Our group is working on drones that follow power lines by themselves, and the ones we can buy are closed or too big. I want our own small research quadcopter. It flies a few metres above the conductor, a downward camera finds the line and a radar measures the height above it. We'd build about 20 a year for ourselves and partner labs. Aim for 1,200 euros each without the two sensors, with any one-off costs spread over a single year's build.

The sensors are chosen. The camera does its own image processing: 53 g, 40 x 33 x 18.5 mm, a 1/4-20 tripod socket in one short end, 9 mm off centre, and USB-C in the other. The radar is a bare 12 g board, 26 x 30 mm, with four M2 holes on 20 x 23 mm. They take 2.5 W and 1 W at 5 V. Both look straight down, and rotor vibration mustn't blur the picture. With both aboard I need 15 minutes in wind up to 5 m/s, with a fifth of the charge left at landing. Keep it under 550 g ready to fly. It has to go into a case 250 x 250 x 120 mm inside without anything being taken off.

Students will run it in the field, in dry weather. They must be able to change the battery without tools, and taking it out has to kill all power. They'll replace propellers too, so a propeller for the wrong direction must not seat. Nobody should be able to start the motors without a deliberate action at the aircraft. We need satellite position, a compass heading good to about 5 degrees in steady flight, and a flight log on a card that comes out without opening anything.

# The design

**What 15 minutes over a line asks**

My mass budget is 486 g: battery 118, sensors 65, motors and propellers 103, structure and sensor mounts 119, electronics, wires and screws 81. Hover therefore takes 4.77 N, or 1.19 N a rotor. I want at least twice that for gusts. For landing I assume three times the weight on one foot, 14 N.

**Design decisions**

1. **Propellers of 163 mm, with folding blades.**
   - Ideal hover power is T^1.5/√(2ρA) = 5.7 W a rotor, 23 W in all. Propellers of 127 mm would need 29 W, and the flight would drop below 14 minutes.
   - The motors stand 194.5 mm apart, so the discs clear each other by about 30 mm. The case would allow 226 mm, but longer arms are less stiff.
   - Rigid propellers would span about 310 mm even when turned to 45 degrees. Folding arms would cure that with four hinges in the thrust path. Folding blades do it in bought parts on small saddles of our own, and spin throws them open. Folded inward, they leave the 23.8 mm motor pads outermost, at 218 mm.

2. **Direct drive by an 1804 outrunner, 1,500 rpm a volt.**
   - I estimate 0.013 N m at 6,600 rpm in hover, and 3 N of thrust for 0.032 N m at 10,500 rpm. That is 2.5 times hover thrust.
   - The motor is rated 0.022 N m continuous and 0.036 peak, so full thrust is for short bursts.
   - Full speed needs 7 V + 5.4 A x 0.5 ohm = 9.7 V. The loaded pack gives about 10.6 V.
   - Two 2 x 5 x 2.5 mm ball bearings carry the shaft. No reducer or brake is needed.

3. **Three cells of 1,700 mAh.** They hold 11.55 V x 1.7 Ah = 19.6 Wh. Four fifths of that at an estimated 62.4 W in wind lasts 15.1 minutes.

4. **Battery on top, sensors on the belly.**
   - The camera with its plug takes 46 mm of the belly's length and the radar plate 35 mm, so a 98 mm battery has no place beside them.
   - On top it slides out at the tail between two rails, with 0.3 mm play a side. A strap under a hatch would mean opening the cover.
   - At the nose a flared bridge has centred the pack by the time the plug's pins reach the socket.
   - A sprung hook catches 1.4 mm behind a lip in the cover. The button travels 2.2 mm, so it lets go with 0.8 mm to spare.

5. **Arms clamped between tray, shell and legs.**
   - A one-piece cross frame would need a separate skin and leave the leads in the open. Separate arms carry the motor leads in a channel underneath, and one shape serves all four corners.
   - Each leg's two posts pass through the shell and locate the arm. A triangular spigot on the tray locates its root.
   - Full thrust gives 3 N x 65 mm = 195 N mm at the first leg screw, about 4 MPa there. Over the 28 mm to the tray screws it becomes a 7 N pull, shared by two.
   - In the landing case the sloping leg is about 7 x 7 mm across where it works hardest. There 14 N x 16 mm gives about 6 MPa, with its rounded corners and antenna groove taken off.

6. **Camera soft, radar hard.**
   - The camera hangs on four silicone dampers, 34 x 39 mm apart, with its underside 16 mm above the ground. The radar measures height, so it sits on four rigid standoffs.
   - The tripod screw stands 4.35 mm into a socket 5.5 mm deep.

7. **Compass on the roof.** On the main board I estimate 6 µT an ampere from the supply leads, so 30 µT at hover's 5 A, more than the earth's level field. At the rear of the receiver board I estimate 0.6 µT in hover.

8. **Propellers keyed by hand.** Two dogs drive each propeller. They stand 4.5 mm from the axis on clockwise ones and 6.2 mm on anticlockwise ones, so the wrong dogs find no hole and land on the flange or its screw heads.
   - The dogs are 2.5 mm tall. The moulded ones of a bought propeller would hold it only 1.3 mm high, and its screw could still catch the thread. Ours is 4 mm long in the 1.8 mm strap, so it reaches 2.2 mm down and ends 0.3 mm short.
   - That takes saddles of our own and a flange 2.8 mm thick. The flange is cut away underneath, beside its two screws, which saves 1.6 g on the four hubs.

9. **Two boards, one above the other.**
   - The drive board has a channel for each corner. The 6 mm gap above it takes the 5.2 mm power connector.
   - The main board sits on silicone grommets and feeds both sensors at 5 V.
   - Peak current is about 21 A. The battery plug is rated 25 A, and the power connector 15 A continuous and 30 A peak.
   - The arming button sits in a dish in the tail, 1.2 mm below the skin around it.
   - If only the control processor read that button, one bad update could start the motors in a student's hands. So the drives get their supply through a hardware timer on the drive board, and only the button can start it. It waits five seconds before it feeds them, because the finger reaches the button between the rear propellers. Pulses on the motors' phases then keep it running, and after ten seconds without one it cuts the supply.
   - The timer ignores pulses below 5 V. At 1,500 rpm a volt, a propeller turned by hand would have to reach 7,500 rpm to make them.

10. **Sintered nylon, because of the price.** There are eleven shapes in plastic. Even at 3,000 euros a mould, tooling would add 1,650 euros to each of 20 aircraft, more than the whole budget.

**Making**

- Shells, tray, cap, arms, legs, battery housing, latch and camera mount: sintered PA12, mostly 1 to 1.3 mm walls, 0.3 mm play where parts slide and 0.15 mm where they seat. Arms and legs lie down in the build, so that the layers run along them. M2 brass inserts take the screws.
- Rotor hubs: milled 6061-T6, anodised, because they hold a tapped thread that is used at every propeller change.
- Propeller saddles: milled from the same alloy, because they hold the blades against their pull and their dogs are thin.
- Radar plate: laser-cut 1.5 mm 6061-T6, flat.
- Latch spring: coiled 0.5 mm stainless wire.
- Boards: FR4, reflowed.
- Bought: motors, propeller blades with their straps and pins, cells, connectors, radios, antennas, dampers, standoffs, screws.

**Leads**

- Three phase leads run under each arm and drop past the main board's corners to the drive board.
- Camera and radar leads enter through a slot in the right flank. The signal sockets face that wall from 10 mm away, for plug and fingertip.
- The receiver's lead comes down the right wall beside the battery.

**Assembly and service**

1. Set the inserts, screw the drive board into the lower shell and slide in the button board.
2. Screw the motors to the arms. Set arms on leg posts, screw them down and plug in the motors.
3. Hang the radar and the damped camera.
4. Plug in the link and power leads while the drive board is open, then fit the main board and its signal plugs.
5. Stick on the antennas. Lower the tray over the battery plug, then screw the plug to its bridge and the tray to the arms.
6. Rivet the saddles to the blades' pins and balance each propeller. Fit the receiver to the cover, then cover, cap, hubs and propellers.
7. Build the pack and slide it home.

A leg comes off with two screws from above, a rear one once its antenna is peeled off. An arm needs cover, tray and main board off first, because its motor plug lies under that board.

**Check against the brief**

- Flight time: 15.1 minutes by estimate, almost no margin. Power grows with weight^1.5, so 2 g more brings it down to 15.0. The first 1% of capacity that the cells lose with age takes it just below 15, so the aircraft needs cells of more capacity or lighter parts before release. To be tested in wind, with the stiffer arms fitted.
- Mass: met, 486 g of the 550 allowed.
- Case: met, 218 x 218 x 100 mm with the blades folded inward, in 250 x 250 x 120 mm.
- Sensors: mounts fit, with the camera's screw 9 mm off centre and the radar's holes on 20 x 23 mm, and both look down. Their 3.5 W take 0.7 A of the 5 V converter's 3 A. The camera hangs lower than the radar and cuts its view forward beyond about 50 degrees from vertical. The radar's beam has still to be compared with that; if it is wider, the radar needs longer standoffs.
- Picture free of blur: to be tested. First the dampers' natural frequency under the camera has to be worked out; it must lie well below the rotors' 110 Hz in hover.
- Battery without tools, all power off: met. A finger frees the latch, and the pack is the only source, so pulling it off its plug cuts every supply.
- Wrong propeller cannot seat: met, it stands 2.5 mm high and its 4 mm screw can't reach the thread. A 5 mm screw from the hub or a 6 mm one from the tray would, so every spare propeller is packed with its own screw.
- Deliberate arming: the drives have no supply until the sunk button is pressed, whatever the firmware does. The timer is to be tested on the bench, without propellers. The supply comes five seconds after the press, so that the student can step back first. From then on, and for ten seconds after a landing, only the firmware holds the motors still, so students stand clear then.
- Satellite position: the receiver sits on the roof under a nylon cap. Reception is to be tested.
- Heading: 0.6 µT against 20 µT is about 2 degrees in hover. At peak current I estimate 2.5 µT, about 7 degrees. To be tested.
- Log card: met, through a slot in the left flank, 12 x 1.9 mm for a card 11 mm wide and 1 mm thick.
- Price: not costed, so 1,200 euros isn't shown. Printing without tools, one arm shape and bought blades serve it; the milled saddles and the motors, which are wound to order, don't. I need quotes for 20 aircraft, one-off costs included, before release.

Weak spots, all still open except the vents, which the brief's dry weather allows:

- I estimate the arms' sideways vibration mode near hover speed, so only balanced propellers may fly. A blade chipped in the field could then shake an arm until it breaks, so the arms must be stiffened sideways until a tap test shows the mode well clear of hover speed. That need is missed. The arm's section has still to be worked out, and the four arms together may gain only about 2 g, or the flight drops below 15 minutes.
- The camera is held at one end only. If its free end shakes in the blur test, the carrier must hold that end too.
- The vents make this a dry-weather aircraft.
- The landing case needs a drop test of the whole path from foot to shell.

The model below still lacks the stiffer arms, and the larger cells or lighter parts that the flight time needs. I won't release it for building until it has both.

design.py (build123d, millimetres) builds the pieces and their assembly, and ends with product, the parts list, where each made piece names the folder of its shop programs. Part 1 of 3:

FILE: design.py
"""Power-line inspection quadcopter with a downward camera and radar. The nose points to -x."""

import functools
import math

from build123d import *


YEARLY = 20

# Layout
DIAGONAL = 275
MOTOR_XY = DIAGONAL / 2 * math.cos(math.radians(45))
ARM_ANGLE = 55  # to the body's length
CORNERS = {"front left": (-1, -1), "front right": (-1, 1), "rear right": (1, 1), "rear left": (1, -1)}
SIDES = (-1, 1)

# Heights above the ground
BELLY = 45
KNEE = 52.5
LEG_TOP = 55
ARM_LOW = 59
SEAM = 61.3
DECK = 66
TRAY_TOP = 68
LUG_TOP = 71.2

# Walls and fits of sintered nylon
WALL = 1.3
THIN = 1.0
RIB = 1.2
PLAY = 0.3  # sliding
FIT = 0.15  # seated
LEAD_IN = 0.3

# M2 screws and heat-set inserts
M2, M2_PITCH = 2, 0.4
M2_CLEAR = 2.4
M2_SINK = 4.5  # ISO 10642 head
M2_COUNTERBORE = 4.2  # ISO 4762 head
INSERT_D, INSERT_L, SHORT_INSERT_L, LONG_INSERT_L = 3, 3, 2.5, 4  # an insert is drawn at the size of its hole, without the knurl that melts in
BOSS_D = 5.4

# Body in plan
BODY_HALF = 27.3
BODY_END, BODY_BULGE, BODY_END_HALF = 54.5, 56.3, 19
LUG = [(35.5, BODY_HALF), (39.5, 34.3), (47, 34.3), (BODY_END, 29)]
LUG_R, LUG_EDGE = 3, 0.7
LUG_BLEND = [(-0.1, 2.1), (0.5, 0.9), (1.4, 0.1), (2.8, -1.2)]  # the cove between lug and dome: height over the lug, and how far it stands out

# Upper skin, shared by cover and battery: height, half width, nose, its rounded length, tail, its rounded length
SKIN = [(68, 27.7, 56, 25, 56, 23), (74, 27, 55.6, 26, 55.8, 24), (80, 25.6, 54, 27, 54.8, 26), (85.5, 23.8, 51.4, 26, 52.8, 26),
        (90, 21.4, 47.4, 23, 49.6, 23), (93.3, 17.3, 42, 17, 45, 16), (95.2, 11.3, 35, 12, 39.5, 11), (95.8, 5, 29, 6, 34, 6)]
SKIN_FULLNESS = 2.6
FLANK_LEAN = 16.3  # flat flanks, from upright
SHOULDER, SHOULDER_LEAN = (22.4, 88.5), 48.5  # flat shoulders: their lower crease across and up, and their lean from upright
MOUTH_X, MOUTH_LEAN = 45.5, 32.5  # the cover's rear face at the lugs, and its lean
GUIDE_RIBS_X = (-26, 2, 27)
LIP_X, LIP_HALF = 29.8, 8  # the lip that the battery's hook catches

# Receiver and its cap
CAP_L, CAP_W, CAP_R, CAP_TOP, CAP_EDGE, CAP_WALL = 43, 35.4, 4, 100, 1.4, 1
CAP_NOTCH_W, CAP_NOTCH_TOP = 12, 96.6
ARROW_X, ARROW_L, ARROW_W, ARROW_DEEP = -9, 5.5, 3.6, 0.2
PLINTH_L, PLINTH_W, PLINTH_TOP = 40.4, 31.8, 95.6
WINDOW_L, WINDOW_W = 27, 26  # room for the receiver's underside
BEAD_L, BEAD_OUT, BEAD_RAMP = 28, 0.6, 1  # both its faces slope, so that the cap can be pried off
BARB_L, BARB_CATCH, BARB_PLAY = 14, 0.4, 0.15
GNSS_L, GNSS_W, GNSS_T = 39, 31, 0.8
GNSS_HOLES = [(x * 16.6, y * 12.3) for x in SIDES for y in SIDES]
PATCH_W, PATCH_T, PATCH_R = 25, 2, 3

# Arm, measured from the motor's axis toward the root
ARM_L, ARM_W, ARM_H = 96.5, 14.4, DECK - ARM_LOW
ARM_EDGE, PAD_D, PAD_BLEND = 0.8, 23.8, 5
PAD_H, TAPER_X = 6, 50  # the underside rises toward the pad
PANEL_FROM, PANEL_TO, PANEL_DEEP = 31, 52, 0.25
ARM_DECK, GROOVE_Y, ARM_GROOVE_W = 3.4, 4.75, 2.5  # the leads' channel is open underneath and forks round the screws
FORK_FROM, FORK_TO = 47, 60
KEEPERS_X, KEEPER_L, KEEPER_GAP = (26, 37), 3, 1  # the leads are pressed in past these lips
PAD_DECK, PAD_OPENING, PAD_COUNTERBORE = 2.5, 5.5, 4.6
LEG_SCREWS = [(65, 0), (76.6, 0)]
COVER_SCREW = (85, 0)
TRAY_SCREWS = [(93, -3.7), (93, 3.7)]
SPIGOT_R, SPIGOT_H = 2.1, 1
LEAD_SLOT_X, LEAD_SLOT_L, LEAD_SLOT_W = 17, 12, 5.4  # passes the motor's plug on edge

# Leg: height, distance outward from its top, length, width
LEG = [(55, 0.3, 17.5, 9), (47, 2.8, 14.5, 8.4), (39, 9.4, 12, 7.6), (31, 17.6, 9.8, 7), (23, 24.8, 8, 6.4), (15, 29.8, 6.8, 6), (7, 32.8, 6.4, 5.8), (2, 33.7, 6.4, 5.8)]
LEG_X = (LEG_SCREWS[0][0] + LEG_SCREWS[1][0]) / 2
FOOT_OUT, FOOT_D, FOOT_RIM, FOOT_H, FOOT_NECK = 33.6, 11, 1.4, 5, 4.4
POST_D, POST_PILOT = 5.2, 1.5  # the posts pass through the shell's tongue and locate the arm
LEG_PIN_X, LEG_PIN_D, LEG_PIN_H = -1, 1.8, 2  # off centre, so that a leg fits one way round
GROOVE_W, GROOVE_DEEP = 1.6, 1.3
TAPE_Z, TAPE_W, TAPE_T = 13, 9, 0.2
STRIP_LOW, STRIP_TOP, STRIP_W, STRIP_T = 9, 31, 1.4, 0.6  # antenna under the tape

# Lower shell
BELLY_END, BELLY_HALF, HULL_R = 46, 20, 12
TONGUE_END, TONGUE_W = 58.5, 13
CARD_X, CARD_Z, CARD_W, CARD_H, CARD_MOUTH = -9, 58.8, 12, 1.9, 0.5  # clears a microSD card all round; the bevelled mouth takes a fingernail
DISH_D, DISH_DEEP = 9, 1.5  # the arming button lies sunk in it
MOUNT_RING_D, MOUNT_FLOOR = 14, 0.8  # ribs round the camera's insert, and the floor that it is drawn against
VENT_W, VENT_PITCH, VENT_L = 1.1, 2.2, 10
FLANK_VENTS_X = (-27, -13, 13, 27)
FLANK_VENTS_DOWN = 6.2  # along the slope from the knee
FLOOR_VENTS_X, FLOOR_VENT_Y, FLOOR_VENT_L, FLOOR_VENT_W = (-19, -14, -5, 4, 17, 22), 9, 9, 2
NOSE_VENTS_Y, NOSE_VENT_L = (-6, -2, 2, 6), 5
SENSOR_SLOT = (0, 3.6, 14, 4.6)  # passes a JST GH plug through the right flank: place, down the slope, length, width
ANTENNA_SLOT = (-36, 3.6, 5, 3.4)  # lead through the left flank

# Battery tray
RAIL_FROM, RAIL_TO, RAIL_H = -26.5, 30, 4
BRIDGE_FROM, BRIDGE_TO, BRIDGE_HALF, BRIDGE_TOP, BRIDGE_WALL = -46.8, -37, 12.6, 84, 1.8
BRIDGE_FLARE = 0.6  # centres the battery's nose before the pins meet the socket
TRAY_FLOOR = 1.6
RIM_H = 1.2
TIES_X = (0, 3)  # short ribs between rail and rim
DENT_X, DENT_L, DENT_W, DENT_DEEP = 45, 5, 12, 0.4
PLUG_Z, PLUG_W, PLUG_H, PLUG_T, PLUG_SCREW_Y = 74.5, 21.4, 8, 2.5, 8.5
PLUG_PIN_L = 6
PLUG_PINS = [(-5, 2, PLUG_PIN_L), (-1.3, 0.8, 4.5), (1.3, 0.8, 4.5), (5, 2, PLUG_PIN_L)]  # place across, diameter, length: the power pins meet first
PLUG_BACK_L, PLUG_BACK_W, PLUG_BACK_H = 5.5, 12, 5.5
PLUG_FACE = BRIDGE_FROM + BRIDGE_WALL + PLUG_T

# Battery
PACK_HALF, PACK_TOP, PACK_R, PACK_FRONT = 19.3, 92.2, 7, -35.5
PACK_FLOOR = TRAY_TOP + THIN
PACK_CHAMFER = 2
NOSE_HALF, NOSE_TOP = 10.8, 82
LABEL_X, LABEL_L, LABEL_W, LABEL_DEEP = -6, 40, 16, 0.2
# The band along the edge of the tail: lengthwise place and height of its crease on the flank, and of its crease on the back
BAND = [((28, 91), (28, 94.4)), ((41.5, 88.3), (42, 92.6)), ((48, 80), (50.4, 83.6)), ((50.8, 67), (54.8, 67))]
BAND_W = 3
CELL_L, CELL_W, CELL_T, CELL_X, CELL_TAPE = 55, 34, 6.7, -2.7, 0.1  # the stack has 1.8 to swell into
CELLS_Z = [PACK_FLOOR + (k + 1) * (CELL_T + CELL_TAPE) - CELL_T / 2 for k in range(3)]
TAB_Y, TAB_W, TAB_T, TAB_OUT = 13.5, 4, 0.2, 1  # the tabs pass through the pack's board and are soldered on its open front
TAB_SLOT_L, TAB_SLOT_W = 5, 1
TAB_SLOTS_Z = [z + (TAB_SLOT_W - TAB_T) / 2 for z in CELLS_Z]  # each tab lies on its slot's floor
SOCKET_W, SOCKET_H, SOCKET_FUNNEL = 18, 7, 0.5
BUTTON_X, BUTTON_L, BUTTON_W, BUTTON_R, BUTTON_LOW = 39.5, 10, 14, 2.5, 83
BUTTON_RIM, BUTTON_DISH = 1.2, 0.25
LATCH_TRAVEL, HOOK_PLAY = 2.2, 0.4  # the hook catches 1.4 deep and lets go with 0.8 to spare
HOOK_L, HOOK_W, HOOK_H, HOOK_LAND = 3, 12, 1.7, 0.7
HOOK_TO = LIP_X - HOOK_PLAY
HOOK_FROM = HOOK_TO - HOOK_L
SLIDER_LOW, WEB_W = 72, 5  # the hook is the top of a slider that runs in a guide behind the cells' wall; a web joins it to the button
CELL_WALL = HOOK_FROM - PLAY - THIN
PACK_LAP = 4  # glued
SPRING_D, SPRING_WIRE, SPRING_COILS, SPRING_FREE, SPRING_FITTED = 4.5, 0.5, 6, 11.5, 8.5  # 4.2 N at rest, 6.2 N to let go
SPRING_SEAT = BUTTON_LOW - LATCH_TRAVEL

# Motor: an 1804 outrunner, heights from its mounting face
BELL_D, BELL_LOW, BELL_TOP, BELL_SEAT_D, MOTOR_H = 23, 3.2, 11.6, 16, 12.4
BELL_CAP_LOW, BELL_RING = 10.2, 1
STATOR_D, STATOR_H, STATOR_LOW, STATOR_TEETH, POLES, AIR_GAP = 18, 4, 4.6, 12, 14, 0.2
YOKE_D, TOOTH_W, TOOTH_SHOE, COIL_OVER = 9, 1.3, 0.6, 1.1
BASE_LUG, BASE_T, BASE_PCD, TUBE_D, TUBE_H = 4.4, 2.5, 12, 7, 9.6
SHAFT_D, BEARING_D, BEARING_W, BEARING_LOW = 2, 5, 2.5, 0.9  # MR52ZZ
MOTOR_HOLES = [(BASE_PCD / 2 * math.cos(math.radians(a)), BASE_PCD / 2 * math.sin(math.radians(a))) for a in (45, 135, 225, 315)]
HUB_HOLES = [(0, -6), (0, 6)]
PILOT_H = 1.2  # the shaft's end, which centres the hub
LEAD_OUT, PHASE_WIRE, POWER_WIRE = 9, 1.2, 2.3  # 26 and 18 AWG

# Hub and folding propeller, heights from the bell's seat
FLANGE_D, FLANGE_T = 18, 2.8
HUB_FOOT_W, HUB_FOOT_H = 5.6, 1  # the flange stands on a bar along its two screws, to save weight
BAR_L, BAR_W, SADDLE_TOP, STRAP_T, STRAP_EDGE = 20, 7.4, 4.6, 1.8, 0.3
HUB_POST_D, HUB_PLAY = 5, 0.1
# Two dogs drive a propeller; they stand wider apart on the anticlockwise one, so that neither hand seats on the other's hub
DOGS = {sense: [(side * x, side * 2.3) for side in SIDES] for sense, x in ((-1, 3.9), (1, 5.8))}
DOG_D, DOG_H = 1.6, 2.5  # taller than the 2.2 that the strap's screw reaches down, so that it can't hold a wrong propeller
PIVOT_X, PIVOT_D, PIVOT_END_D = 6.3, 2.8, 2
PIVOT_PLAY, PIVOT_EDGE = 0.03, 0.2
ROOT_T, END_PLAY = 2.4, 0.3
POST_TOP = SADDLE_TOP + ROOT_T + END_PLAY
EYE_D, EYE_BORE, NECK_W, NECK_L = 6.8, 2.9, 6, 5.5
# Blade: distance from the pivot, leading edge (across, up), trailing edge (across, up), thickness
BLADE = [(NECK_L - 0.5, 2.9, 0, -2.9, 0, 2.3), (9.5, 4.6, 1.3, -5.4, -1.8, 2.1), (14.5, 7, 2.7, -8.6, -4.1, 1.7), (20, 7.2, 3, -10.6, -5.1, 1.4),
         (27, 6.6, 3, -10.3, -4.2, 1.3), (36, 5.8, 3, -9.8, -2.9, 1.2), (46, 4.9, 2.9, -9.2, -1.5, 1.1), (55, 4, 2.7, -8.6, -0.5, 1),
         (63, 3, 2.4, -8.2, 0.2, 0.9), (68.5, 0.8, 2.1, -8.4, 0.7, 0.8), (72.5, -3, 1.8, -9.3, 1, 0.7), (75, -8, 1.5, -10.4, 1.3, 0.6)]
BLADE_EDGE, CAMBER = 0.3, 0.04
FOLD = 90 + math.degrees(math.acos((NECK_W + HUB_POST_D) / 2 / PIVOT_X))  # the neck meets the hub's post
# Each rotor as it stands: sense (1 is anticlockwise from above), angle of the hub, each blade's angle from open
ROTORS = {"front left": (-1, -18, 73, -107), "front right": (1, 7, -70, 107), "rear right": (-1, -1, -112, 67), "rear left": (1, 2, 115, -62)}

# Camera and its mount
MOUNT_X = -25.5
DAMPERS = [(x * 17, y * 19.5) for x in SIDES for y in SIDES]
DAMPER_D, DAMPER_H, DAMPER_NECK, DAMPER_FLANGE, DAMPER_LIP = 6, 5, 3, 4.6, 1
MOUNT_T, MOUNT_HUB_D, MOUNT_BAR, MOUNT_DEEP, SPOKE_W, EYE_PAD_D = 1.6, 12, 3, 3.1, 5.5, 6.8
FRAME_LOW, MOUNT_SEAT = 41.4, 42.8
ELBOWS = (13, 12)  # the frame's corners between its lobes, along and across
CLOCK_PIN_X, CLOCK_PIN_D = 4.2, 1.8
CARRIER_LOW = FRAME_LOW - DAMPER_H - MOUNT_T
CAMERA_X, CAMERA_L, CAMERA_W, CAMERA_H, CAMERA_R = -27.5, 40, 33, 18.5, 3
CAMERA_Z = CARRIER_LOW - CAMERA_H / 2
CAMERA_FRONT = CAMERA_X - CAMERA_L / 2
TRIPOD_D, TRIPOD_PITCH, TRIPOD_L, TRIPOD_HEAD_D, TRIPOD_HEAD_H = 6.35, 1.27, 6.35, 12, 4  # 1/4-20 UNC x 1/4
TRIPOD_SOCKET = 5.5  # ISO 1222: the screw stands out 4.5 at most
TRIPOD_Y, TRIPOD_CLEAR = -9, 7
LENS_D = 8
USB_W, USB_H, USB_L, USB_GRIP = 8.3, 2.5, 6.5, 6  # USB-C
BRACKET_T, BRACKET_W = 2, 13

# Radar
RADAR_X, RADAR_L, RADAR_W, RADAR_H = 19.5, 26, 30, 3.5
RADAR_HOLES = [(x * 10, y * 11.5) for x in SIDES for y in SIDES]
STANDOFF_L, STANDOFF_AF, STANDOFF_STUD, STANDOFF_DEPTH = 5, 4, 3, 3.5
PLATE_FROM, PLATE_TO, PLATE_T, PLATE_R = -22, 13, 1.5, 2  # from the radar's middle
PLATE_SLOT, PLATE_SLOT_L, PLATE_SLOT_W = (-16.5, 6), 11, 4.5
BUSH_LIP, BUSH_WALL = 0.8, 1
PLATE_LOW = BELLY - STANDOFF_L - PLATE_T

# Boards
BOARD_T, BOARD_R, BOARD_HOLE = 1.2, 1.5, 2.2
MAIN_Z, MAIN_END, MAIN_LEFT, MAIN_RIGHT, MAIN_TAB_END, MAIN_TAB_HALF = 56.6, 33, -25.4, 17, 43, 12.8
MAIN_HOLES = [(x * 39, y * 9) for x in SIDES for y in SIDES]
GROMMET_HOLE, GROMMET_D, GROMMET_LIP, SLEEVE_D, SLEEVE_BORE = 3.6, 5.2, 0.9, 2.5, 2.1
DRIVE_Z, DRIVE_L, DRIVE_W = 49.4, 60, 43
DRIVE_HOLES = [(0, -18), (0, 18), (-11, 0), (11, 0)]
SMALL_BOARD_T = 1.0
BUTTON_BOARD_X, BUTTON_BOARD_W, BUTTON_BOARD_H = 49.1, 20, 10
PACK_BOARD_X, PACK_BOARD_W, PACK_BOARD_H = -33, 34, 19.5
ANTENNA_X, ANTENNA_L, ANTENNA_UP, ANTENNA_DOWN, ANTENNA_T = -8.5, 43, 1.5, 2.5, 1
RADIO_AT, RADIO_L, RADIO_W, RADIO_H = (-24.5, -14.5), 14.3, 18, 3.2
RECEIVER_AT, RECEIVER_L, RECEIVER_W, RECEIVER_H = (20, -18), 16, 11, 2.6
CARD_SOCKET_AT, CARD_SOCKET_W, CARD_SOCKET_L, CARD_SOCKET_H, CARD_OUT = (CARD_X + 0.4, -16.7), 13.8, 16, 1.7, 9.7  # Hirose DM3AT, push-push
SD_W, SD_L, SD_T, SD_RIDGE = 11, 15, 0.8, 1  # microSD
CONTACT_PRESS = 0.03  # how far a plug or card spreads its socket's springs
BAROMETER_AT, FOAM_W, FOAM_H = (-38, 0), 6.4, 3

# Arming switch
TACT_SWITCH_W = 6  # body, both ways
TACT_SWITCH_H = 5  # height of the button's top over the board
TACT_SWITCH_HB = 3.5  # height of the body over the board
TACT_SWITCH_BUTTON = 3.5  # button diameter
TACT_SWITCH_RIM = 5  # height of the button's round part; below H if a square head for a cap stands on it
TACT_SWITCH_SQ = 0.0  # side of the square head, 0 if none
TACT_SWITCH_PX = 8  # terminals apart along x, middle of hole or pad
TACT_SWITCH_PY = 4.5  # terminals apart along y
TACT_SWITCH_LEG = 0.7  # terminal width
TACT_SWITCH_PIN = 0  # terminal length below the board's top, 0 for surface mount
TACT_SWITCH_SPAN = 9  # width over the terminals
SWITCH_TRAVEL = 0.25

# Sockets: width, depth, height, how far the plug stands out, how far it goes in
GH4, SH8, PICO_LOCK, XT30 = (8.3, 4.1, 4.25, 2.2, 3.5), (10, 4.3, 2.9, 1.2, 3.5), (12, 7.6, 2, 1, 5), (10.2, 13, 5.2, 8, 5.5)
EZMATE = (6.6, 4.5, 1.55, 0.4)  # its plug snaps in from above
SOCKET_WALL = 0.3
# Their mouths on the boards; the signal sockets stand 10 from the wall, for the plug's stroke, its lead and a fingertip
SENSOR_PORTS = dict(zip(("pack", "receiver", "camera", "radar", "bus", "button"), ((10.4 * (k - 2.5), MAIN_RIGHT - 1.2) for k in range(6))))
MAIN_LINK_AT, DRIVE_LINK_AT, POWER_AT = (41.5, 0), (29, 0), (-DRIVE_L / 2, 0)
MOTOR_PORT, PHASE_PITCH = (29, 14.4), 2
GNSS_PORT, BUTTON_PORT = (-8, 7), (8, 0)
COMPASS_AT = (16, 0)  # on the roof, at the end that is farthest from the battery's current
GNSS_LEAD_X, GNSS_LEAD_Y = 21, 23  # well aft of its socket, so that the lead lets the cover be lifted aside

ARM_PLACES = [Location((sx * MOTOR_XY, sy * MOTOR_XY, 0), math.degrees(math.atan2(-sy * math.sin(math.radians(ARM_ANGLE)), -sx * math.cos(math.radians(ARM_ANGLE)))))
              for sx, sy in CORNERS.values()]
UP = (Align.CENTER, Align.CENTER, Align.MIN)
DOWN = (Align.CENTER, Align.CENTER, Align.MAX)
CUT = Mode.SUBTRACT


def on_arms(spots):
    """Places along an arm, in the body's plan, for all four arms."""
    return [tuple((arm * Pos(*spot)).position)[:2] for arm in ARM_PLACES for spot in spots]


def shifted(spots, x):
    return [(x + a, b) for a, b in spots]


def rounds(spots, d, low, high, mode=Mode.ADD):
    """Upright bosses or holes."""
    with Locations(*[(x, y, low) for x, y in spots]):
        Cylinder(d / 2, high - low, align=UP, mode=mode)


def block(xs, ys, zs, mode=Mode.ADD):
    """A rib, pad or pocket between two values on each axis."""
    with Locations((sum(xs) / 2, sum(ys) / 2, sum(zs) / 2)):
        Box(*(abs(b - a) for a, b in (xs, ys, zs)), mode=mode)


def both(half):
    return (-half, half)


def countersinks(spots, top, low):
    with Locations(*[(x, y, top) for x, y in spots]):
        CounterSinkHole(M2_CLEAR / 2, M2_SINK / 2, top - low, 90)


def insert_holes(spots, face, length, past, way=-1):
    """Holes for heat-set inserts, downward or upward from a face: a lead-in, the seat, and a step that stops the insert, with room past it for the melt and the screw."""
    rounds(spots, INSERT_D, *sorted((face, face + way * length)), CUT)
    rounds(spots, M2_CLEAR, *sorted((face, face + way * (length + past))), CUT)
    lead_ins(spots, INSERT_D, face, way)


def lead_ins(spots, d, face, way=-1):
    """Chamfers the mouths of holes that run downward or upward from a face."""
    with Locations(*[(x, y, face) for x, y in spots]):
        Cone(d / 2 + LEAD_IN, d / 2, LEAD_IN, rotation=(90 - 90 * way, 0, 0), align=UP, mode=CUT)


def body_outline(z, inset=0.0):
    """The body in plan with its four lugs."""
    with BuildSketch() as plan:
        with BuildLine():
            Polyline((0, BODY_HALF), *LUG, (BODY_END, BODY_END_HALF))
            mirror(about=Plane.XZ)
            ThreePointArc((BODY_END, BODY_END_HALF), (BODY_BULGE, 0), (BODY_END, -BODY_END_HALF))
            Line((0, BODY_HALF), (0, -BODY_HALF))
        make_face()
        mirror(about=Plane.YZ)
        fillet([v for v in plan.vertices() if abs(v.X) > 1], LUG_R)
        if inset:
            offset(amount=-inset)
    return Plane.XY.offset(z) * plan.sketch


def mouth(back=0.0):
    """The leaning plane between cover and battery; its normal points aft."""
    lean = math.radians(MOUTH_LEAN)
    return Plane((MOUTH_X, 0, LUG_TOP), x_dir=(0, 1, 0), z_dir=(math.cos(lean), 0, math.sin(lean))).offset(back)


def skin_section(z, half, nose, nose_run, tail, tail_run):
    """A level section of the upper body: straight sides, and full, rounded ends."""
    turns = [math.radians(a) for a in (0, 15, 40, 65, 90, 115, 140, 165, 180)]
    quarter = [(abs(math.sin(t)) ** (2 / SKIN_FULLNESS), math.copysign(abs(math.cos(t)) ** (2 / SKIN_FULLNESS), math.cos(t))) for t in turns]
    with BuildSketch(Plane.XY.offset(z)) as plan:
        with BuildLine():
            ends = [Spline(*[(way * (end - run + run * a), half * b) for a, b in quarter], tangents=((way, 0), (-way, 0)))
                    for way, end, run in ((-1, nose, nose_run), (1, tail, tail_run))]
            Line(ends[0] @ 0, ends[1] @ 0)
            Line(ends[0] @ 1, ends[1] @ 1)
        make_face()
    return plan.sketch


@functools.cache
def skin(wall=0.0):
    """The upper body from nose to tail; with a wall, the room inside it."""
    rise = SKIN[-1][0] - TRAY_TOP
    lean, slope = math.radians(FLANK_LEAN), math.radians(SHOULDER_LEAN)
    with BuildPart() as body:
        loft([skin_section(TRAY_TOP + (z - TRAY_TOP) * (1 - wall / rise), half * (1 - wall / BODY_HALF), *[size * (1 - wall / BODY_BULGE) for size in along]) for z, half, *along in SKIN])
        for side in SIDES:
            split(bisect_by=Plane((0, side * BODY_HALF, LUG_TOP), z_dir=(0, side * math.cos(lean), math.sin(lean))).offset(-wall), keep=Keep.BOTTOM)
            split(bisect_by=Plane((0, side * SHOULDER[0], SHOULDER[1]), z_dir=(0, side * math.cos(slope), math.sin(slope))).offset(-min(wall, THIN)), keep=Keep.BOTTOM)
            split(bisect_by=Plane((0, side * (BODY_HALF - wall), 0), z_dir=(0, side, 0)), keep=Keep.BOTTOM)
    return body.part


def pack_prism(grow=0.0):
    """The battery's straight body, larger or smaller by grow, from its front face to beyond the tail."""
    with BuildPart() as prism:
        block((PACK_FRONT - grow, BODY_BULGE + 1), both(PACK_HALF + grow), (TRAY_TOP, PACK_TOP + grow))
        fillet(prism.edges().filter_by(Axis.X).group_by(Axis.Z)[-1], PACK_R + grow)
        chamfer([e for e in prism.faces().sort_by(Axis.X)[0].edges() if e.center().Z > TRAY_TOP + 1], PACK_CHAMFER)
    return prism.part


def tail_band(side, wall):
    """What the band takes off one edge of the battery's tail."""
    with BuildPart() as band:
        for k, y in enumerate((PACK_HALF, PACK_HALF - BAND_W)):
            with BuildSketch(Plane.XZ.offset(-side * (y - wall))):
                with BuildLine():
                    crease = Spline(*[(row[k][0] - wall / 2, row[k][1] - wall / 2) for row in BAND])
                    Polyline(crease @ 1, (BODY_BULGE + 2, (crease @ 1).Y), (BODY_BULGE + 2, CAP_TOP), ((crease @ 0).X, CAP_TOP), crease @ 0)
                make_face()
        loft(ruled=True)
    return band.part


@functools.cache
def pack_body(wall=0.0):
    """The battery from nose to tail; with a wall, the room inside it."""
    with BuildPart() as body:
        block((0, BODY_BULGE + 1), both(PACK_HALF - wall), (TRAY_TOP, CAP_TOP))
        split(bisect_by=mouth(PLAY + wall), keep=Keep.TOP)
        add(pack_prism(-wall))
        add(skin(wall * WALL), mode=Mode.INTERSECT)
        for side in SIDES:
            add(tail_band(side, wall), mode=CUT)
        block((PLUG_FACE + wall, PACK_FRONT + PACK_CHAMFER), both(NOSE_HALF - wall), (TRAY_TOP, NOSE_TOP - wall))
    return body.part


def leg_rows(rows, grow=0.0):
    """The leg's shank through its oval sections."""
    with BuildPart() as shank:
        for z, out, length, width in rows:
            with BuildSketch(Plane.XY.offset(z)):
                with Locations((-out, 0)):
                    RectangleRounded(length + 2 * grow, width + 2 * grow, 0.42 * width + grow)
        loft()
    return shank.part


def groove_floor(shift=0.0):
    """The floor of the antenna's groove down a leg's outer face."""
    return Spline(*[(-out - length / 2 + GROOVE_DEEP - shift, z) for z, out, length, _ in LEG[1:-1]])


def hull(wall=0.0):
    """The lower shell's tub; with a wall, the room inside it."""
    with BuildPart() as tub:
        for z, end, half in ((BELLY + wall, BELLY_END - wall / 2, BELLY_HALF - wall / 2), (KNEE + wall / 2, BODY_END - wall, BODY_HALF - wall), (LEG_TOP + 2 * wall, BODY_END - wall, BODY_HALF - wall)):
            with BuildSketch(Plane.XY.offset(z)):
                RectangleRounded(2 * end, 2 * half, HULL_R - wall)
        loft(ruled=True)
    return tub.part


FLANK_SLOPE = math.atan2(KNEE - BELLY, BODY_HALF - BELLY_HALF)


def flank(side):
    """The tub's sloping side, from the knee; its normal points outward."""
    return Plane((0, side * BODY_HALF, KNEE), x_dir=(-side, 0, 0), z_dir=(0, side * math.sin(FLANK_SLOPE), -math.cos(FLANK_SLOPE)))


def arm_notches(low, high):
    with Locations(*ARM_PLACES):
        block((LEG_SCREWS[1][0] - 5, ARM_L + PLAY), both(ARM_W / 2 + FIT), (low, high), CUT)


def spigot(z, grow=0.0):
    """The rounded triangle that locates the tray in an arm's root."""
    with BuildSketch() as triangle:
        Polygon(COVER_SCREW, *TRAY_SCREWS, align=None)
        offset(amount=SPIGOT_R + grow)
    return Plane.XY.offset(z) * triangle.sketch


def button_dish(low, high):
    """One half of the finger dish round the arming button, with the pad behind it."""
    floor = BODY_BULGE - DISH_DEEP
    block((floor - 0.8, BODY_BULGE - THIN), both(DISH_D / 2 + THIN), (low, high))
    with Locations(Plane.YZ.offset(floor).location * Pos(0, SEAM)):
        Cone(TACT_SWITCH_BUTTON / 2 + PLAY, DISH_D / 2, DISH_DEEP, align=UP, mode=CUT)
        Cylinder(TACT_SWITCH_BUTTON / 2 + PLAY, 2 * THIN, mode=CUT)


def make_top_cover():
    roof = PACK_TOP + PLAY
    with BuildPart() as ribs:  # guide the battery
        for x in GUIDE_RIBS_X:
            block((x - RIB / 2, x + RIB / 2), both(BODY_HALF), (TRAY_TOP + RAIL_H + PLAY, PACK_TOP - PACK_R))
        block((LIP_X, MOUTH_X), both(LIP_HALF), (roof, CAP_TOP))
    with BuildPart() as room:
        add(skin(WALL))
        split(bisect_by=mouth(-WALL), keep=Keep.BOTTOM)
        add(ribs.part, mode=CUT)
    with BuildPart() as dome:
        add(skin())
        split(bisect_by=Plane.XY.offset(LUG_TOP - LUG_EDGE - FIT), keep=Keep.TOP)
        split(bisect_by=mouth(), keep=Keep.BOTTOM)
    with BuildPart() as coves:
        foot = [(low + high) / 2 for low, high in zip(*SKIN[:2])][1:]
        loft([skin_section(LUG_TOP + up, *[size + out for size in foot]) for up, out in LUG_BLEND])
        extrude(body_outline(TRAY_TOP, LUG_EDGE), CAP_TOP - TRAY_TOP, mode=Mode.INTERSECT)
        block(both(LUG[0][0]), both(2 * BODY_HALF), (TRAY_TOP, CAP_TOP), CUT)
        split(bisect_by=mouth(), keep=Keep.BOTTOM)
    with BuildPart() as cover:
        extrude(body_outline(TRAY_TOP), LUG_TOP - TRAY_TOP)
        fillet(cover.edges().group_by(Axis.Z)[-1], LUG_EDGE)
        add(dome.part)
        add(coves.part)
        add(room.part, mode=CUT)
        with BuildSketch(Plane.XY.offset(roof)):
            RectangleRounded(PLINTH_L, PLINTH_W, CAP_R - CAP_WALL)
        extrude(amount=PLINTH_TOP - roof)
        with BuildSketch(Plane.XY.offset(PLINTH_TOP)):
            RectangleRounded(PLINTH_L, PLINTH_W, CAP_R - CAP_WALL)
        extrude(amount=2, mode=CUT)
        with BuildSketch(Plane.YZ):  # beads along the receiver's board
            inside, root, top = GNSS_W / 2 + FIT, PLINTH_W / 2, PLINTH_TOP + GNSS_T
            Polygon((inside, PLINTH_TOP - BEAD_RAMP), (root, PLINTH_TOP - BEAD_RAMP), (root + BEAD_OUT, PLINTH_TOP), (root + BEAD_OUT - BARB_CATCH, top), (inside, top), align=None)
            mirror(about=Plane.YZ)
        extrude(amount=BEAD_L / 2, both=True)
        with BuildSketch(Plane.XY.offset(roof)):
            RectangleRounded(WINDOW_L, WINDOW_W, 2)
        extrude(amount=PLINTH_TOP - roof, mode=CUT)
        block((GNSS_PORT[0] - 3.5, GNSS_PORT[0] + 3.5), (0, PLINTH_W / 2 - THIN), (roof - 1, roof + 1.4), CUT)  # way for the receiver's lead
        add(pack_prism(PLAY), mode=CUT)
        insert_holes(GNSS_HOLES, PLINTH_TOP, SHORT_INSERT_L, 1)
        countersinks(on_arms([COVER_SCREW]), LUG_TOP, TRAY_TOP)
    return cover.part


def make_antenna_cap():
    low = PACK_TOP
    with BuildPart() as cap:
        with BuildSketch(Plane.XY.offset(low)):
            RectangleRounded(CAP_L, CAP_W, CAP_R)
        extrude(amount=CAP_TOP - low)
        fillet(cap.edges().group_by(Axis.Z)[-1], CAP_EDGE)
        with BuildSketch(Plane.XY.offset(low)):
            RectangleRounded(CAP_L - 2 * CAP_WALL, CAP_W - 2 * CAP_WALL, CAP_R - CAP_WALL)
        extrude(amount=CAP_TOP - CAP_WALL - low, mode=CUT)
        with BuildSketch(Plane.YZ):  # barbs under the cover's beads
            wall, tip = CAP_W / 2 - CAP_WALL, PLINTH_W / 2 + BEAD_OUT - BARB_CATCH
            level, rise = PLINTH_TOP - BARB_PLAY - BEAD_RAMP * BARB_CATCH / BEAD_OUT, BEAD_RAMP * (wall - tip) / BEAD_OUT
            Polygon((wall, level + rise), (tip, level), (wall, level - rise), align=None)
            mirror(about=Plane.YZ)
        extrude(amount=BARB_L / 2, both=True)
        add(skin().moved(Pos(0, 0, 0.05)), mode=CUT)
        block((CAP_L / 2 - 2, CAP_L / 2), both(CAP_NOTCH_W / 2), (low, CAP_NOTCH_TOP), CUT)  # to pry it off
        with BuildSketch(Plane.XY.offset(CAP_TOP)):  # points to the nose
            Polygon((ARROW_X - ARROW_L / 2, 0), (ARROW_X + ARROW_L / 2, -ARROW_W / 2), (ARROW_X + ARROW_L / 2, ARROW_W / 2), align=None)
        extrude(amount=-ARROW_DEEP, mode=CUT)
    return cap.part


def make_battery_tray():
    with BuildPart() as tray:
        extrude(body_outline(SEAM), TRAY_TOP - SEAM)
        extrude(body_outline(SEAM, WALL), DECK - SEAM, mode=CUT)
        with BuildSketch(Plane.XY.offset(DECK)):  # thinner floor between the arms' seats
            RectangleRounded(2 * MAIN_END, 2 * (BODY_HALF - WALL), 2)
            RectangleRounded(2 * (BODY_END - WALL), 2 * MAIN_TAB_HALF, 2)
        extrude(amount=TRAY_TOP - TRAY_FLOOR - DECK, mode=CUT)
        arm_notches(SEAM, DECK)
        for arm in ARM_PLACES:
            extrude(arm * spigot(DECK), SPIGOT_H, dir=(0, 0, -1))
        chamfer(tray.edges().filter_by_position(Axis.Z, DECK - SPIGOT_H - 0.01, DECK - SPIGOT_H + 0.01), LEAD_IN)
        for side in SIDES:
            inside = side * (PACK_HALF + PLAY)
            with BuildSketch(Plane.XY.offset(TRAY_TOP)):  # rails, tapered where the battery enters
                Polygon((RAIL_FROM, inside), (RAIL_TO - 4, inside), (RAIL_TO, inside + side * 0.6), (RAIL_TO, inside + side * 1.5), (RAIL_FROM, inside + side * 1.5), align=None)
            extrude(amount=RAIL_H, dir=(0, 0, 1))
            rim = BODY_HALF - WALL - PLAY  # locates the cover
            block((RAIL_FROM, RAIL_TO), (side * rim, side * (rim - THIN)), (TRAY_TOP, TRAY_TOP + RIM_H))
            for x in TIES_X:
                block((x, x + THIN), (inside, side * rim), (TRAY_TOP, TRAY_TOP + RIM_H))
        with BuildSketch(Plane.XY.offset(TRAY_TOP)):
            with Locations((DENT_X, 0)):
                SlotOverall(DENT_W, DENT_L, rotation=90)
        extrude(amount=-DENT_DEEP, mode=CUT)
        with BuildSketch(Plane.YZ.offset(BRIDGE_FROM)) as arch:
            with Locations((0, TRAY_TOP)):
                Rectangle(2 * BRIDGE_HALF, BRIDGE_TOP - TRAY_TOP, align=(Align.CENTER, Align.MIN))
            fillet(arch.vertices().group_by(Axis.Y)[-1], 2.5)
        extrude(amount=BRIDGE_TO - BRIDGE_FROM)
        for x, grow in ((BRIDGE_FROM + BRIDGE_WALL, FIT), (BRIDGE_TO - BRIDGE_FLARE, FIT), (BRIDGE_TO, FIT + BRIDGE_FLARE)):
            with BuildSketch(Plane.YZ.offset(x)):
                with Locations((0, TRAY_TOP)):
                    Rectangle(2 * (NOSE_HALF + grow), NOSE_TOP + grow - TRAY_TOP, align=(Align.CENTER, Align.MIN))
        loft(ruled=True, mode=CUT)
        with BuildSketch(Plane.YZ.offset(BRIDGE_FROM)):
            with Locations((0, PLUG_Z)):
                with GridLocations(2 * PLUG_SCREW_Y, 0, 2, 1):
                    Circle(M2_CLEAR / 2)
        extrude(amount=BRIDGE_WALL, mode=CUT)
        # The tray is lowered over the battery plug, which stands on its leads
        block((PLUG_FACE - PLUG_T - PLUG_BACK_L - THIN, PLUG_FACE + PLUG_PIN_L + PLAY), both(PLUG_BACK_W / 2 + PLAY), (DECK, PLUG_Z + PLUG_BACK_H / 2 + FIT), CUT)
        block((PLUG_FACE - PLUG_T, PLUG_FACE + THIN), both(PLUG_W / 2 + PLAY), (DECK, TRAY_TOP), CUT)
        with BuildSketch(Plane.XY.offset(DECK)):  # way for the receiver's lead and its plug
            with Locations((GNSS_LEAD_X - 2, GNSS_LEAD_Y)):
                RectangleRounded(9, 3, 1)
        extrude(amount=TRAY_TOP - DECK, mode=CUT)
        block((BUTTON_BOARD_X - FIT - 2 * THIN, BUTTON_BOARD_X - FIT), both(3), (SEAM + BUTTON_BOARD_H / 2 - 1.5, TRAY_TOP))  # backs the button board
        countersinks(on_arms(TRAY_SCREWS), TRAY_TOP, DECK - SPIGOT_H)
        rounds(on_arms([COVER_SCREW]), M2_CLEAR, DECK - SPIGOT_H, TRAY_TOP, CUT)
        button_dish(SEAM, TRAY_TOP - TRAY_FLOOR)
    return tray.part


def make_lower_shell():
    posts = on_arms(LEG_SCREWS)
    with BuildPart() as tongue:  # lies under an arm and carries a leg
        with BuildSketch(Plane.XY.offset(LEG_TOP)):
            with Locations(((TONGUE_END + COVER_SCREW[0]) / 2, 0)):
                RectangleRounded(COVER_SCREW[0] - TONGUE_END, TONGUE_W, TONGUE_W / 2 - 1)
        extrude(amount=ARM_LOW - LEG_TOP)
        chamfer(tongue.edges().group_by(Axis.Z)[0], 0.8)
    with BuildPart() as pillars:  # board bosses and slot posts
        rounds(MAIN_HOLES, BOSS_D, BELLY, MAIN_Z - GROMMET_LIP)
        rounds(DRIVE_HOLES, BOSS_D, BELLY, DRIVE_Z)
        rounds(shifted(RADAR_HOLES, RADAR_X), BOSS_D + 0.6, BELLY, BELLY + INSERT_L + 0.4)
        rounds([(MOUNT_X, 0)], BOSS_D + 0.6, BELLY, BELLY + MOUNT_FLOOR + INSERT_L)
        with BuildSketch(Plane.XY.offset(BELLY)):
            with Locations((MOUNT_X, 0)):
                Circle(MOUNT_RING_D / 2)
                Circle(MOUNT_RING_D / 2 - RIB, mode=CUT)
                for angle in (45, 135):
                    Rectangle(MOUNT_RING_D - RIB, RIB, rotation=angle)
        extrude(amount=WALL + RIB)
        for side in SIDES:
            block((BUTTON_BOARD_X - 2, BODY_BULGE), (side * (BUTTON_BOARD_W / 2 - 1), side * (BUTTON_BOARD_W / 2 + RIB)), (BELLY, SEAM - 1))
    with BuildPart() as room:
        add(hull(WALL))
        extrude(body_outline(LEG_TOP + WALL, WALL), SEAM - LEG_TOP)
        add(pillars.part, mode=CUT)
    with BuildPart() as shell:
        add(hull())
        fillet(shell.edges().group_by(Axis.Z)[0], 2)
        extrude(body_outline(LEG_TOP), SEAM - LEG_TOP)
        with Locations(*ARM_PLACES):
            add(tongue.part)
        add(room.part, mode=CUT)
        arm_notches(ARM_LOW, SEAM)
        rounds(posts, POST_D + 2 * FIT, LEG_TOP, ARM_LOW, CUT)
        lead_ins(posts, POST_D + 2 * FIT, LEG_TOP, 1)
        rounds(on_arms([(LEG_X + LEG_PIN_X, 0)]), LEG_PIN_D + 2 * FIT, LEG_TOP, LEG_TOP + LEG_PIN_H + PLAY, CUT)
        insert_holes(MAIN_HOLES, MAIN_Z - GROMMET_LIP, INSERT_L, 1)
        insert_holes(DRIVE_HOLES, DRIVE_Z, INSERT_L, 0.4)
        insert_holes(shifted(RADAR_HOLES, RADAR_X), BELLY, INSERT_L, 1, way=1)
        insert_holes([(MOUNT_X, 0)], BELLY + MOUNT_FLOOR + INSERT_L, INSERT_L, MOUNT_FLOOR)  # set from inside, so that the camera pulls it onto its step
        rounds([(MOUNT_X + CLOCK_PIN_X, 0)], CLOCK_PIN_D + 2 * FIT, BELLY, BELLY + INSERT_L, CUT)
        block((BUTTON_BOARD_X - FIT, BUTTON_BOARD_X + SMALL_BOARD_T + FIT), both(BUTTON_BOARD_W / 2 + FIT), (SEAM - BUTTON_BOARD_H / 2, SEAM), CUT)
        for deep, grow in ((0, CARD_MOUTH), (CARD_MOUTH, 0), (WALL, 0)):
            with BuildSketch(Plane.XZ.offset(BODY_HALF - deep)):
                with Locations((CARD_X, CARD_Z)):
                    RectangleRounded(CARD_W + 2 * grow, CARD_H + 2 * grow, 0.4 + grow)
        loft(ruled=True, mode=CUT)
        for side in SIDES:
            with BuildSketch(flank(side)):
                with Locations(*[(x, -FLANK_VENTS_DOWN) for x in FLANK_VENTS_X]):
                    with GridLocations(0, VENT_PITCH, 1, 3):
                        SlotOverall(VENT_L, VENT_W)
                x, down, length, width = SENSOR_SLOT if side > 0 else ANTENNA_SLOT
                with Locations((x, -down)):
                    SlotOverall(length, width)
            extrude(amount=-WALL - 0.1, mode=CUT)
        with BuildSketch(Plane.XY.offset(BELLY)):
            with Locations(*[(x, side * FLOOR_VENT_Y) for x in FLOOR_VENTS_X for side in SIDES]):
                SlotOverall(FLOOR_VENT_L, FLOOR_VENT_W, rotation=90)
        extrude(amount=WALL, mode=CUT)
        with BuildSketch(Plane.XY.offset(BELLY)):
            with Locations(*[(-(BELLY_END + BODY_END) / 2 + 0.5, y) for y in NOSE_VENTS_Y]):
                SlotOverall(NOSE_VENT_L, VENT_W + 0.4)
        extrude(amount=LEG_TOP - BELLY, mode=CUT)
        button_dish(LEG_TOP, SEAM)
    return shell.part


def make_arm():
    inserts = [COVER_SCREW, *TRAY_SCREWS]
    with BuildPart() as arm:
        with BuildSketch() as plan:
            Circle(PAD_D / 2)
            Rectangle(ARM_L, ARM_W, align=(Align.MIN, Align.CENTER))
            fillet([v for v in plan.vertices() if 0 < v.X < PAD_D], PAD_BLEND)
            fillet(plan.vertices().group_by(Axis.X)[-1], 1.5)
        extrude(amount=-ARM_H)
        chamfer(arm.edges().group_by(Axis.Z)[-1], ARM_EDGE)
        chamfer(arm.edges().group_by(Axis.Z)[0], LEAD_IN)
        with BuildSketch(Plane.XZ):
            Polygon((-PAD_D, -ARM_H), (TAPER_X, -ARM_H), (PAD_D / 2 + PAD_BLEND, -PAD_H), (-PAD_D, -PAD_H), align=None)
        extrude(amount=PAD_D, both=True, mode=CUT)
        block((PANEL_FROM, PANEL_TO), both(ARM_W), (-PANEL_DEEP, 0), CUT)
        with BuildSketch(Plane.XY.offset(-ARM_H)):  # the leads are laid in from below; at the root the shell's tongue closes the channel
            with Locations((LEAD_SLOT_X, 0)):
                Rectangle(FORK_FROM - LEAD_SLOT_X, LEAD_SLOT_W, align=(Align.MIN, Align.CENTER))
            for side in SIDES:
                bar((FORK_FROM, side * (LEAD_SLOT_W - ARM_GROOVE_W) / 2), (FORK_TO, side * GROOVE_Y), ARM_GROOVE_W)
                bar((FORK_TO, side * GROOVE_Y), (ARM_L, side * GROOVE_Y), ARM_GROOVE_W)
        extrude(amount=ARM_H - ARM_DECK, mode=CUT)
        for x in KEEPERS_X:
            for side in SIDES:
                block((x, x + KEEPER_L), (side * KEEPER_GAP / 2, side * LEAD_SLOT_W / 2), (-PAD_H, THIN - PAD_H))
        rounds(TRAY_SCREWS, BOSS_D, -SPIGOT_H - INSERT_L - 0.8, -ARM_DECK)
        extrude(spigot(0, FIT), -SPIGOT_H, mode=CUT)
        extrude(spigot(0, FIT + LEAD_IN), -LEAD_IN, taper=45, mode=CUT)
        insert_holes(inserts, -SPIGOT_H, INSERT_L, ARM_H)
        rounds(LEG_SCREWS, POST_D + 2 * FIT, -ARM_H, POST_PILOT - ARM_H, CUT)
        lead_ins(LEG_SCREWS, POST_D + 2 * FIT, -ARM_H, 1)
        with Locations(*LEG_SCREWS):
            CounterBoreHole(M2_CLEAR / 2, M2_COUNTERBORE / 2, 2, ARM_H)
        rounds(MOTOR_HOLES, M2_CLEAR, -PAD_DECK, 0, CUT)
        rounds(MOTOR_HOLES, PAD_COUNTERBORE, -ARM_H, -PAD_DECK, CUT)
        rounds([(0, 0)], PAD_OPENING, -ARM_H, 0, CUT)
        with BuildSketch():
            with Locations((LEAD_SLOT_X, 0)):
                RectangleRounded(LEAD_SLOT_L, LEAD_SLOT_W, 1.5)
        extrude(amount=-ARM_H, mode=CUT)
    return arm.part


def make_leg():
    posts = shifted(LEG_SCREWS, -LEG_X)
    with BuildPart() as leg:
        add(leg_rows(LEG))
        with BuildSketch(Plane.XZ):
            with BuildLine():
                Polyline((FOOT_NECK / 2, FOOT_H), (0, FOOT_H), (0, 0), (FOOT_D / 2 - 0.5, 0))
                RadiusArc((FOOT_D / 2 - 0.5, 0), (FOOT_D / 2 - 0.3, FOOT_RIM), -0.9)
                RadiusArc((FOOT_D / 2 - 0.3, FOOT_RIM), (FOOT_NECK / 2, FOOT_H), 8)
            make_face()
        foot = revolve(axis=Axis.Z, mode=Mode.PRIVATE)
        with Locations((-FOOT_OUT, 0)):
            add(foot)
        with BuildSketch(Plane.XZ):  # groove for an antenna down the outer face
            with BuildLine():
                bottom = groove_floor()
                Polyline(bottom @ 1, bottom @ 1 - Vector(5, 1), (-FOOT_OUT - FOOT_D, LEG[1][0] + 8), bottom @ 0 + Vector(-3, 8), bottom @ 0)
            make_face()
        extrude(amount=GROOVE_W / 2, both=True, mode=CUT)
        rounds([(LEG_PIN_X, 0)], LEG_PIN_D, LEG_TOP, LEG_TOP + LEG_PIN_H)
        chamfer(leg.edges().group_by(Axis.Z)[-1], LEAD_IN)
        rounds(posts, POST_D, LEG_TOP, ARM_LOW + POST_PILOT)
        chamfer(leg.edges().group_by(Axis.Z)[-1], LEAD_IN)
        insert_holes(posts, ARM_LOW + POST_PILOT, LONG_INSERT_L, 1.5)
    return leg.part


def button_plan(z, grow=0.0):
    with BuildSketch(Plane.XY.offset(z)) as plan:
        with Locations((BUTTON_X, 0)):
            RectangleRounded(BUTTON_L + 2 * grow, BUTTON_W + 2 * grow, BUTTON_R + grow)
    return plan.sketch


def make_battery_case():
    with BuildPart() as room:
        add(pack_body(THIN))
        extrude(button_plan(BUTTON_LOW + RIB, PLAY + THIN), CAP_TOP - BUTTON_LOW, mode=CUT)  # the button's well
        block((CELL_WALL, CELL_WALL + THIN), both(PACK_HALF), (TRAY_TOP, PACK_TOP), CUT)  # shuts the cells off from the latch
        block((CELL_WALL, HOOK_TO + PLAY + THIN), both(HOOK_W / 2 + PLAY + THIN), (TRAY_TOP, PACK_TOP), CUT)  # the slider's guide
        for x in (PACK_BOARD_X - FIT - THIN, PACK_BOARD_X + SMALL_BOARD_T + FIT):  # slots for the pack's board
            for side in SIDES:
                block((x, x + THIN), (side * (PACK_BOARD_W / 2 - 1), side * PACK_HALF), (PACK_FLOOR + 2, PACK_TOP), CUT)
    with BuildPart() as case:
        add(pack_body())
        split(bisect_by=Plane.XY.offset(PACK_FLOOR), keep=Keep.TOP)
        add(room.part, mode=CUT)
        extrude(button_plan(BUTTON_LOW, PLAY), CAP_TOP - BUTTON_LOW, mode=CUT)
        block((HOOK_FROM - PLAY, HOOK_TO + PLAY), both(HOOK_W / 2 + PLAY), (PACK_FLOOR, PACK_TOP), CUT)
        block((HOOK_TO, BUTTON_X), both(WEB_W / 2 + PLAY), (PACK_FLOOR, PACK_TOP - THIN), CUT)
        with BuildSketch(Plane.XY.offset(PACK_TOP)):
            with Locations((LABEL_X, 0)):
                RectangleRounded(LABEL_L, LABEL_W, 4)
        extrude(amount=-LABEL_DEEP, mode=CUT)
        with BuildSketch(Plane.YZ.offset(PLUG_FACE)):
            with Locations((0, PLUG_Z)):
                SlotOverall(15, 4.5)
        extrude(amount=THIN, mode=CUT)
    return case.part

def make_battery_floor():
    with BuildPart() as floor:
        add(pack_body())
        split(bisect_by=Plane.XY.offset(PACK_FLOOR), keep=Keep.BOTTOM)
        for side in SIDES:  # laps inside the case
            for run in ((CELL_X - CELL_L / 2, CELL_WALL - PLAY), (CELL_WALL + THIN + PLAY, BUTTON_X)):
                block(run, (side * (PACK_HALF - THIN - FIT), side * (PACK_HALF - 2 * THIN - FIT)), (PACK_FLOOR, PACK_FLOOR + PACK_LAP))
        rounds([(BUTTON_X, 0)], BUTTON_L - 0.5, PACK_FLOOR, SPRING_SEAT)  # the spring's seat and the button's stop
        rounds([(BUTTON_X, 0)], BUTTON_L - 3, TRAY_TOP, SPRING_SEAT - RIB, CUT)
        rounds([(BUTTON_X, 0)], SPRING_D - 2 * SPRING_WIRE - 0.5, SPRING_SEAT, SPRING_SEAT + 4)
        chamfer(floor.edges().group_by(Axis.Z)[-1], 0.5)
    return floor.part


def make_battery_latch():
    with BuildPart() as dish:
        extrude(button_plan(BUTTON_LOW, -BUTTON_RIM), CAP_TOP - BUTTON_LOW)
        add(skin().moved(Pos(0, 0, -BUTTON_DISH)), mode=CUT)
    with BuildPart() as latch:
        extrude(button_plan(BUTTON_LOW), CAP_TOP - BUTTON_LOW)
        add(skin(), mode=Mode.INTERSECT)
        add(dish.part, mode=CUT)
        with BuildSketch(Plane.XZ):  # slider and hook with its ramp
            Polygon((HOOK_FROM, SLIDER_LOW), (HOOK_TO, SLIDER_LOW), (HOOK_TO, PACK_TOP + HOOK_H), (HOOK_TO - HOOK_LAND, PACK_TOP + HOOK_H), (HOOK_FROM, PACK_TOP), align=None)
        extrude(amount=HOOK_W / 2, both=True)
        block((HOOK_TO, BUTTON_X - BUTTON_L / 2), both(WEB_W / 2), (BUTTON_LOW, PACK_TOP - THIN))  # the spring lifts this web against the case's roof
        rounds([(BUTTON_X, 0)], SPRING_D + 0.8, BUTTON_LOW, SPRING_SEAT + SPRING_FITTED, CUT)
    return latch.part


def make_latch_spring():
    with BuildPart() as spring:
        with BuildSketch():
            Circle(SPRING_D / 2)
            Circle(SPRING_D / 2 - SPRING_WIRE, mode=CUT)
        extrude(amount=SPRING_FITTED)
    return spring.part


def keyed_hub(sense):
    """The propeller's seat on the bell."""
    with BuildPart() as hub:
        rounds([(0, 0)], FLANGE_D, 0, FLANGE_T)
        rounds([(0, 0)], HUB_POST_D, FLANGE_T, POST_TOP)
        chamfer(hub.edges().group_by(Axis.Z)[-1], LEAD_IN)
        rounds([(0, 0)], M2, 0, POST_TOP, CUT)  # tapped above, reamed below for the motor's shaft
        rounds(DOGS[sense], DOG_D + HUB_PLAY, 0, FLANGE_T, CUT)
        countersinks(HUB_HOLES, FLANGE_T, 0)
        for side in SIDES:
            block((side * HUB_FOOT_W / 2, side * FLANGE_D), both(FLANGE_D), (0, HUB_FOOT_H), CUT)
    return hub.part


def make_rotor_hub():
    return keyed_hub(-1)


def make_rotor_hub_ccw():
    return keyed_hub(1)


def keyed_saddle(sense):
    """The propeller's foot with its dogs."""
    with BuildPart() as saddle:
        with BuildSketch(Plane.XY.offset(FLANGE_T)):
            SlotOverall(BAR_L, BAR_W)
            Circle((HUB_POST_D + HUB_PLAY) / 2, mode=CUT)
            with GridLocations(2 * PIVOT_X, 0, 2, 1):
                Circle((PIVOT_END_D + PIVOT_PLAY) / 2, mode=CUT)
        extrude(amount=SADDLE_TOP - FLANGE_T)
        rounds(DOGS[sense], DOG_D, FLANGE_T - DOG_H, FLANGE_T)
        chamfer(saddle.edges().group_by(Axis.Z)[0], LEAD_IN)
    return saddle.part


def make_propeller_saddle_cw():
    return keyed_saddle(-1)


def make_propeller_saddle_ccw():
    return keyed_saddle(1)


def bar(start, end, width):
    SlotCenterPoint(((start[0] + end[0]) / 2, (start[1] + end[1]) / 2), end, width)


def make_damper_frame():
    along, across = ELBOWS
    with BuildPart() as frame:
        with BuildSketch(Plane.XY.offset(FRAME_LOW)):
            for x, y in DAMPERS:  # an open lobe to each damper
                for elbow in ((math.copysign(along, x), 0), (0, math.copysign(across, y))):
                    bar(elbow, (x, y), MOUNT_BAR)
            with Locations(*DAMPERS):
                Circle(EYE_PAD_D / 2)
            SlotCenterToCenter(2 * along, SPOKE_W)
            SlotCenterToCenter(2 * across, SPOKE_W, rotation=90)
        extrude(amount=MOUNT_DEEP)
        rounds(DAMPERS, DAMPER_FLANGE + 2 * FIT, FRAME_LOW + MOUNT_T, BELLY, CUT)
        rounds([(0, 0)], MOUNT_HUB_D, FRAME_LOW, BELLY)
        rounds([(CLOCK_PIN_X, 0)], CLOCK_PIN_D, BELLY, BELLY + WALL)
        rounds([(0, 0)], M2_CLEAR, FRAME_LOW, BELLY, CUT)
        rounds([(0, 0)], M2_SINK, FRAME_LOW, MOUNT_SEAT, CUT)
        rounds(DAMPERS, DAMPER_NECK, FRAME_LOW, BELLY, CUT)
    return frame.part


def make_camera_carrier():
    front, top = CAMERA_FRONT - MOUNT_X, CARRIER_LOW + MOUNT_T
    with BuildPart() as carrier:
        with BuildSketch(Plane.XY.offset(CARRIER_LOW)):
            for spot in DAMPERS:
                bar((0, 0), spot, EYE_PAD_D)
            Circle(MOUNT_HUB_D * 0.8)
            with Locations((front / 2, TRIPOD_Y)):
                Rectangle(-front, BRACKET_W)
            Circle(3, mode=CUT)
        extrude(amount=MOUNT_T)
        with BuildSketch(Plane.YZ.offset(front)):  # the camera is screwed to this lug, and its back on the bars keeps it from turning
            with Locations((TRIPOD_Y, CAMERA_Z)):
                Circle(BRACKET_W / 2)
                Rectangle(BRACKET_W, top - CAMERA_Z, align=(Align.CENTER, Align.MIN))
                Circle(TRIPOD_CLEAR / 2, mode=CUT)
        extrude(amount=-BRACKET_T)
        rounds(DAMPERS, DAMPER_NECK, CARRIER_LOW, top, CUT)
    return carrier.part


def make_radar_plate():
    with BuildPart() as plate:
        with BuildSketch():
            with Locations(((PLATE_FROM + PLATE_TO) / 2, 0)):
                RectangleRounded(PLATE_TO - PLATE_FROM, RADAR_W, PLATE_R)
            with Locations(*RADAR_HOLES):
                Circle(M2_CLEAR / 2, mode=CUT)
            with Locations(PLATE_SLOT):
                SlotOverall(PLATE_SLOT_L, PLATE_SLOT_W, rotation=90, mode=CUT)
        extrude(amount=PLATE_T)
    return plate.part


def make_main_board():
    with BuildPart() as board:
        with BuildSketch() as plan:
            with Locations((0, (MAIN_LEFT + MAIN_RIGHT) / 2)):
                Rectangle(2 * MAIN_END, MAIN_RIGHT - MAIN_LEFT)
            Rectangle(2 * MAIN_TAB_END, 2 * MAIN_TAB_HALF)
            fillet(plan.vertices(), BOARD_R)
        extrude(amount=BOARD_T)
        rounds(MAIN_HOLES, GROMMET_HOLE, 0, BOARD_T, CUT)
    return board.part


def plain_board(length, width, thick, holes=()):
    with BuildPart() as board:
        with BuildSketch():
            RectangleRounded(length, width, BOARD_R)
        extrude(amount=thick)
        if holes:
            rounds(holes, BOARD_HOLE, 0, thick, CUT)
    return board.part


def make_drive_board():
    return plain_board(DRIVE_L, DRIVE_W, BOARD_T, DRIVE_HOLES)


def make_gnss_board():
    return plain_board(GNSS_L, GNSS_W, GNSS_T, GNSS_HOLES)


def make_button_board():
    return plain_board(BUTTON_BOARD_W, BUTTON_BOARD_H, SMALL_BOARD_T)


def make_pack_board():
    with BuildPart() as board:
        with BuildSketch():
            RectangleRounded(PACK_BOARD_W, PACK_BOARD_H, BOARD_R)
            with Locations(*[(side * TAB_Y, z - PACK_FLOOR - PACK_BOARD_H / 2) for z in TAB_SLOTS_Z for side in SIDES]):
                SlotOverall(TAB_SLOT_L, TAB_SLOT_W, mode=CUT)
        extrude(amount=SMALL_BOARD_T)
    return board.part


# Bought parts


def make_motor_base():
    with BuildPart() as base:
        with BuildSketch():
            Circle(TUBE_D / 2 + 1)
            for spot in MOTOR_HOLES:
                bar((0, 0), spot, BASE_LUG)
            Rectangle(LEAD_OUT, 3.5 * PHASE_WIRE, align=(Align.MIN, Align.CENTER))  # sleeve of the three leads
        extrude(amount=BASE_T)
        rounds([(0, 0)], TUBE_D + 1, BASE_T, STATOR_LOW)
        rounds([(0, 0)], TUBE_D, STATOR_LOW, TUBE_H)
        rounds([(0, 0)], BEARING_D - 0.8, 0, TUBE_H, CUT)
        rounds([(0, 0)], BEARING_D, 0, BEARING_LOW + BEARING_W, CUT)
        rounds([(0, 0)], BEARING_D, TUBE_H - BEARING_W, TUBE_H, CUT)
        rounds(MOTOR_HOLES, M2, 0, BASE_T, CUT)
    return base.part
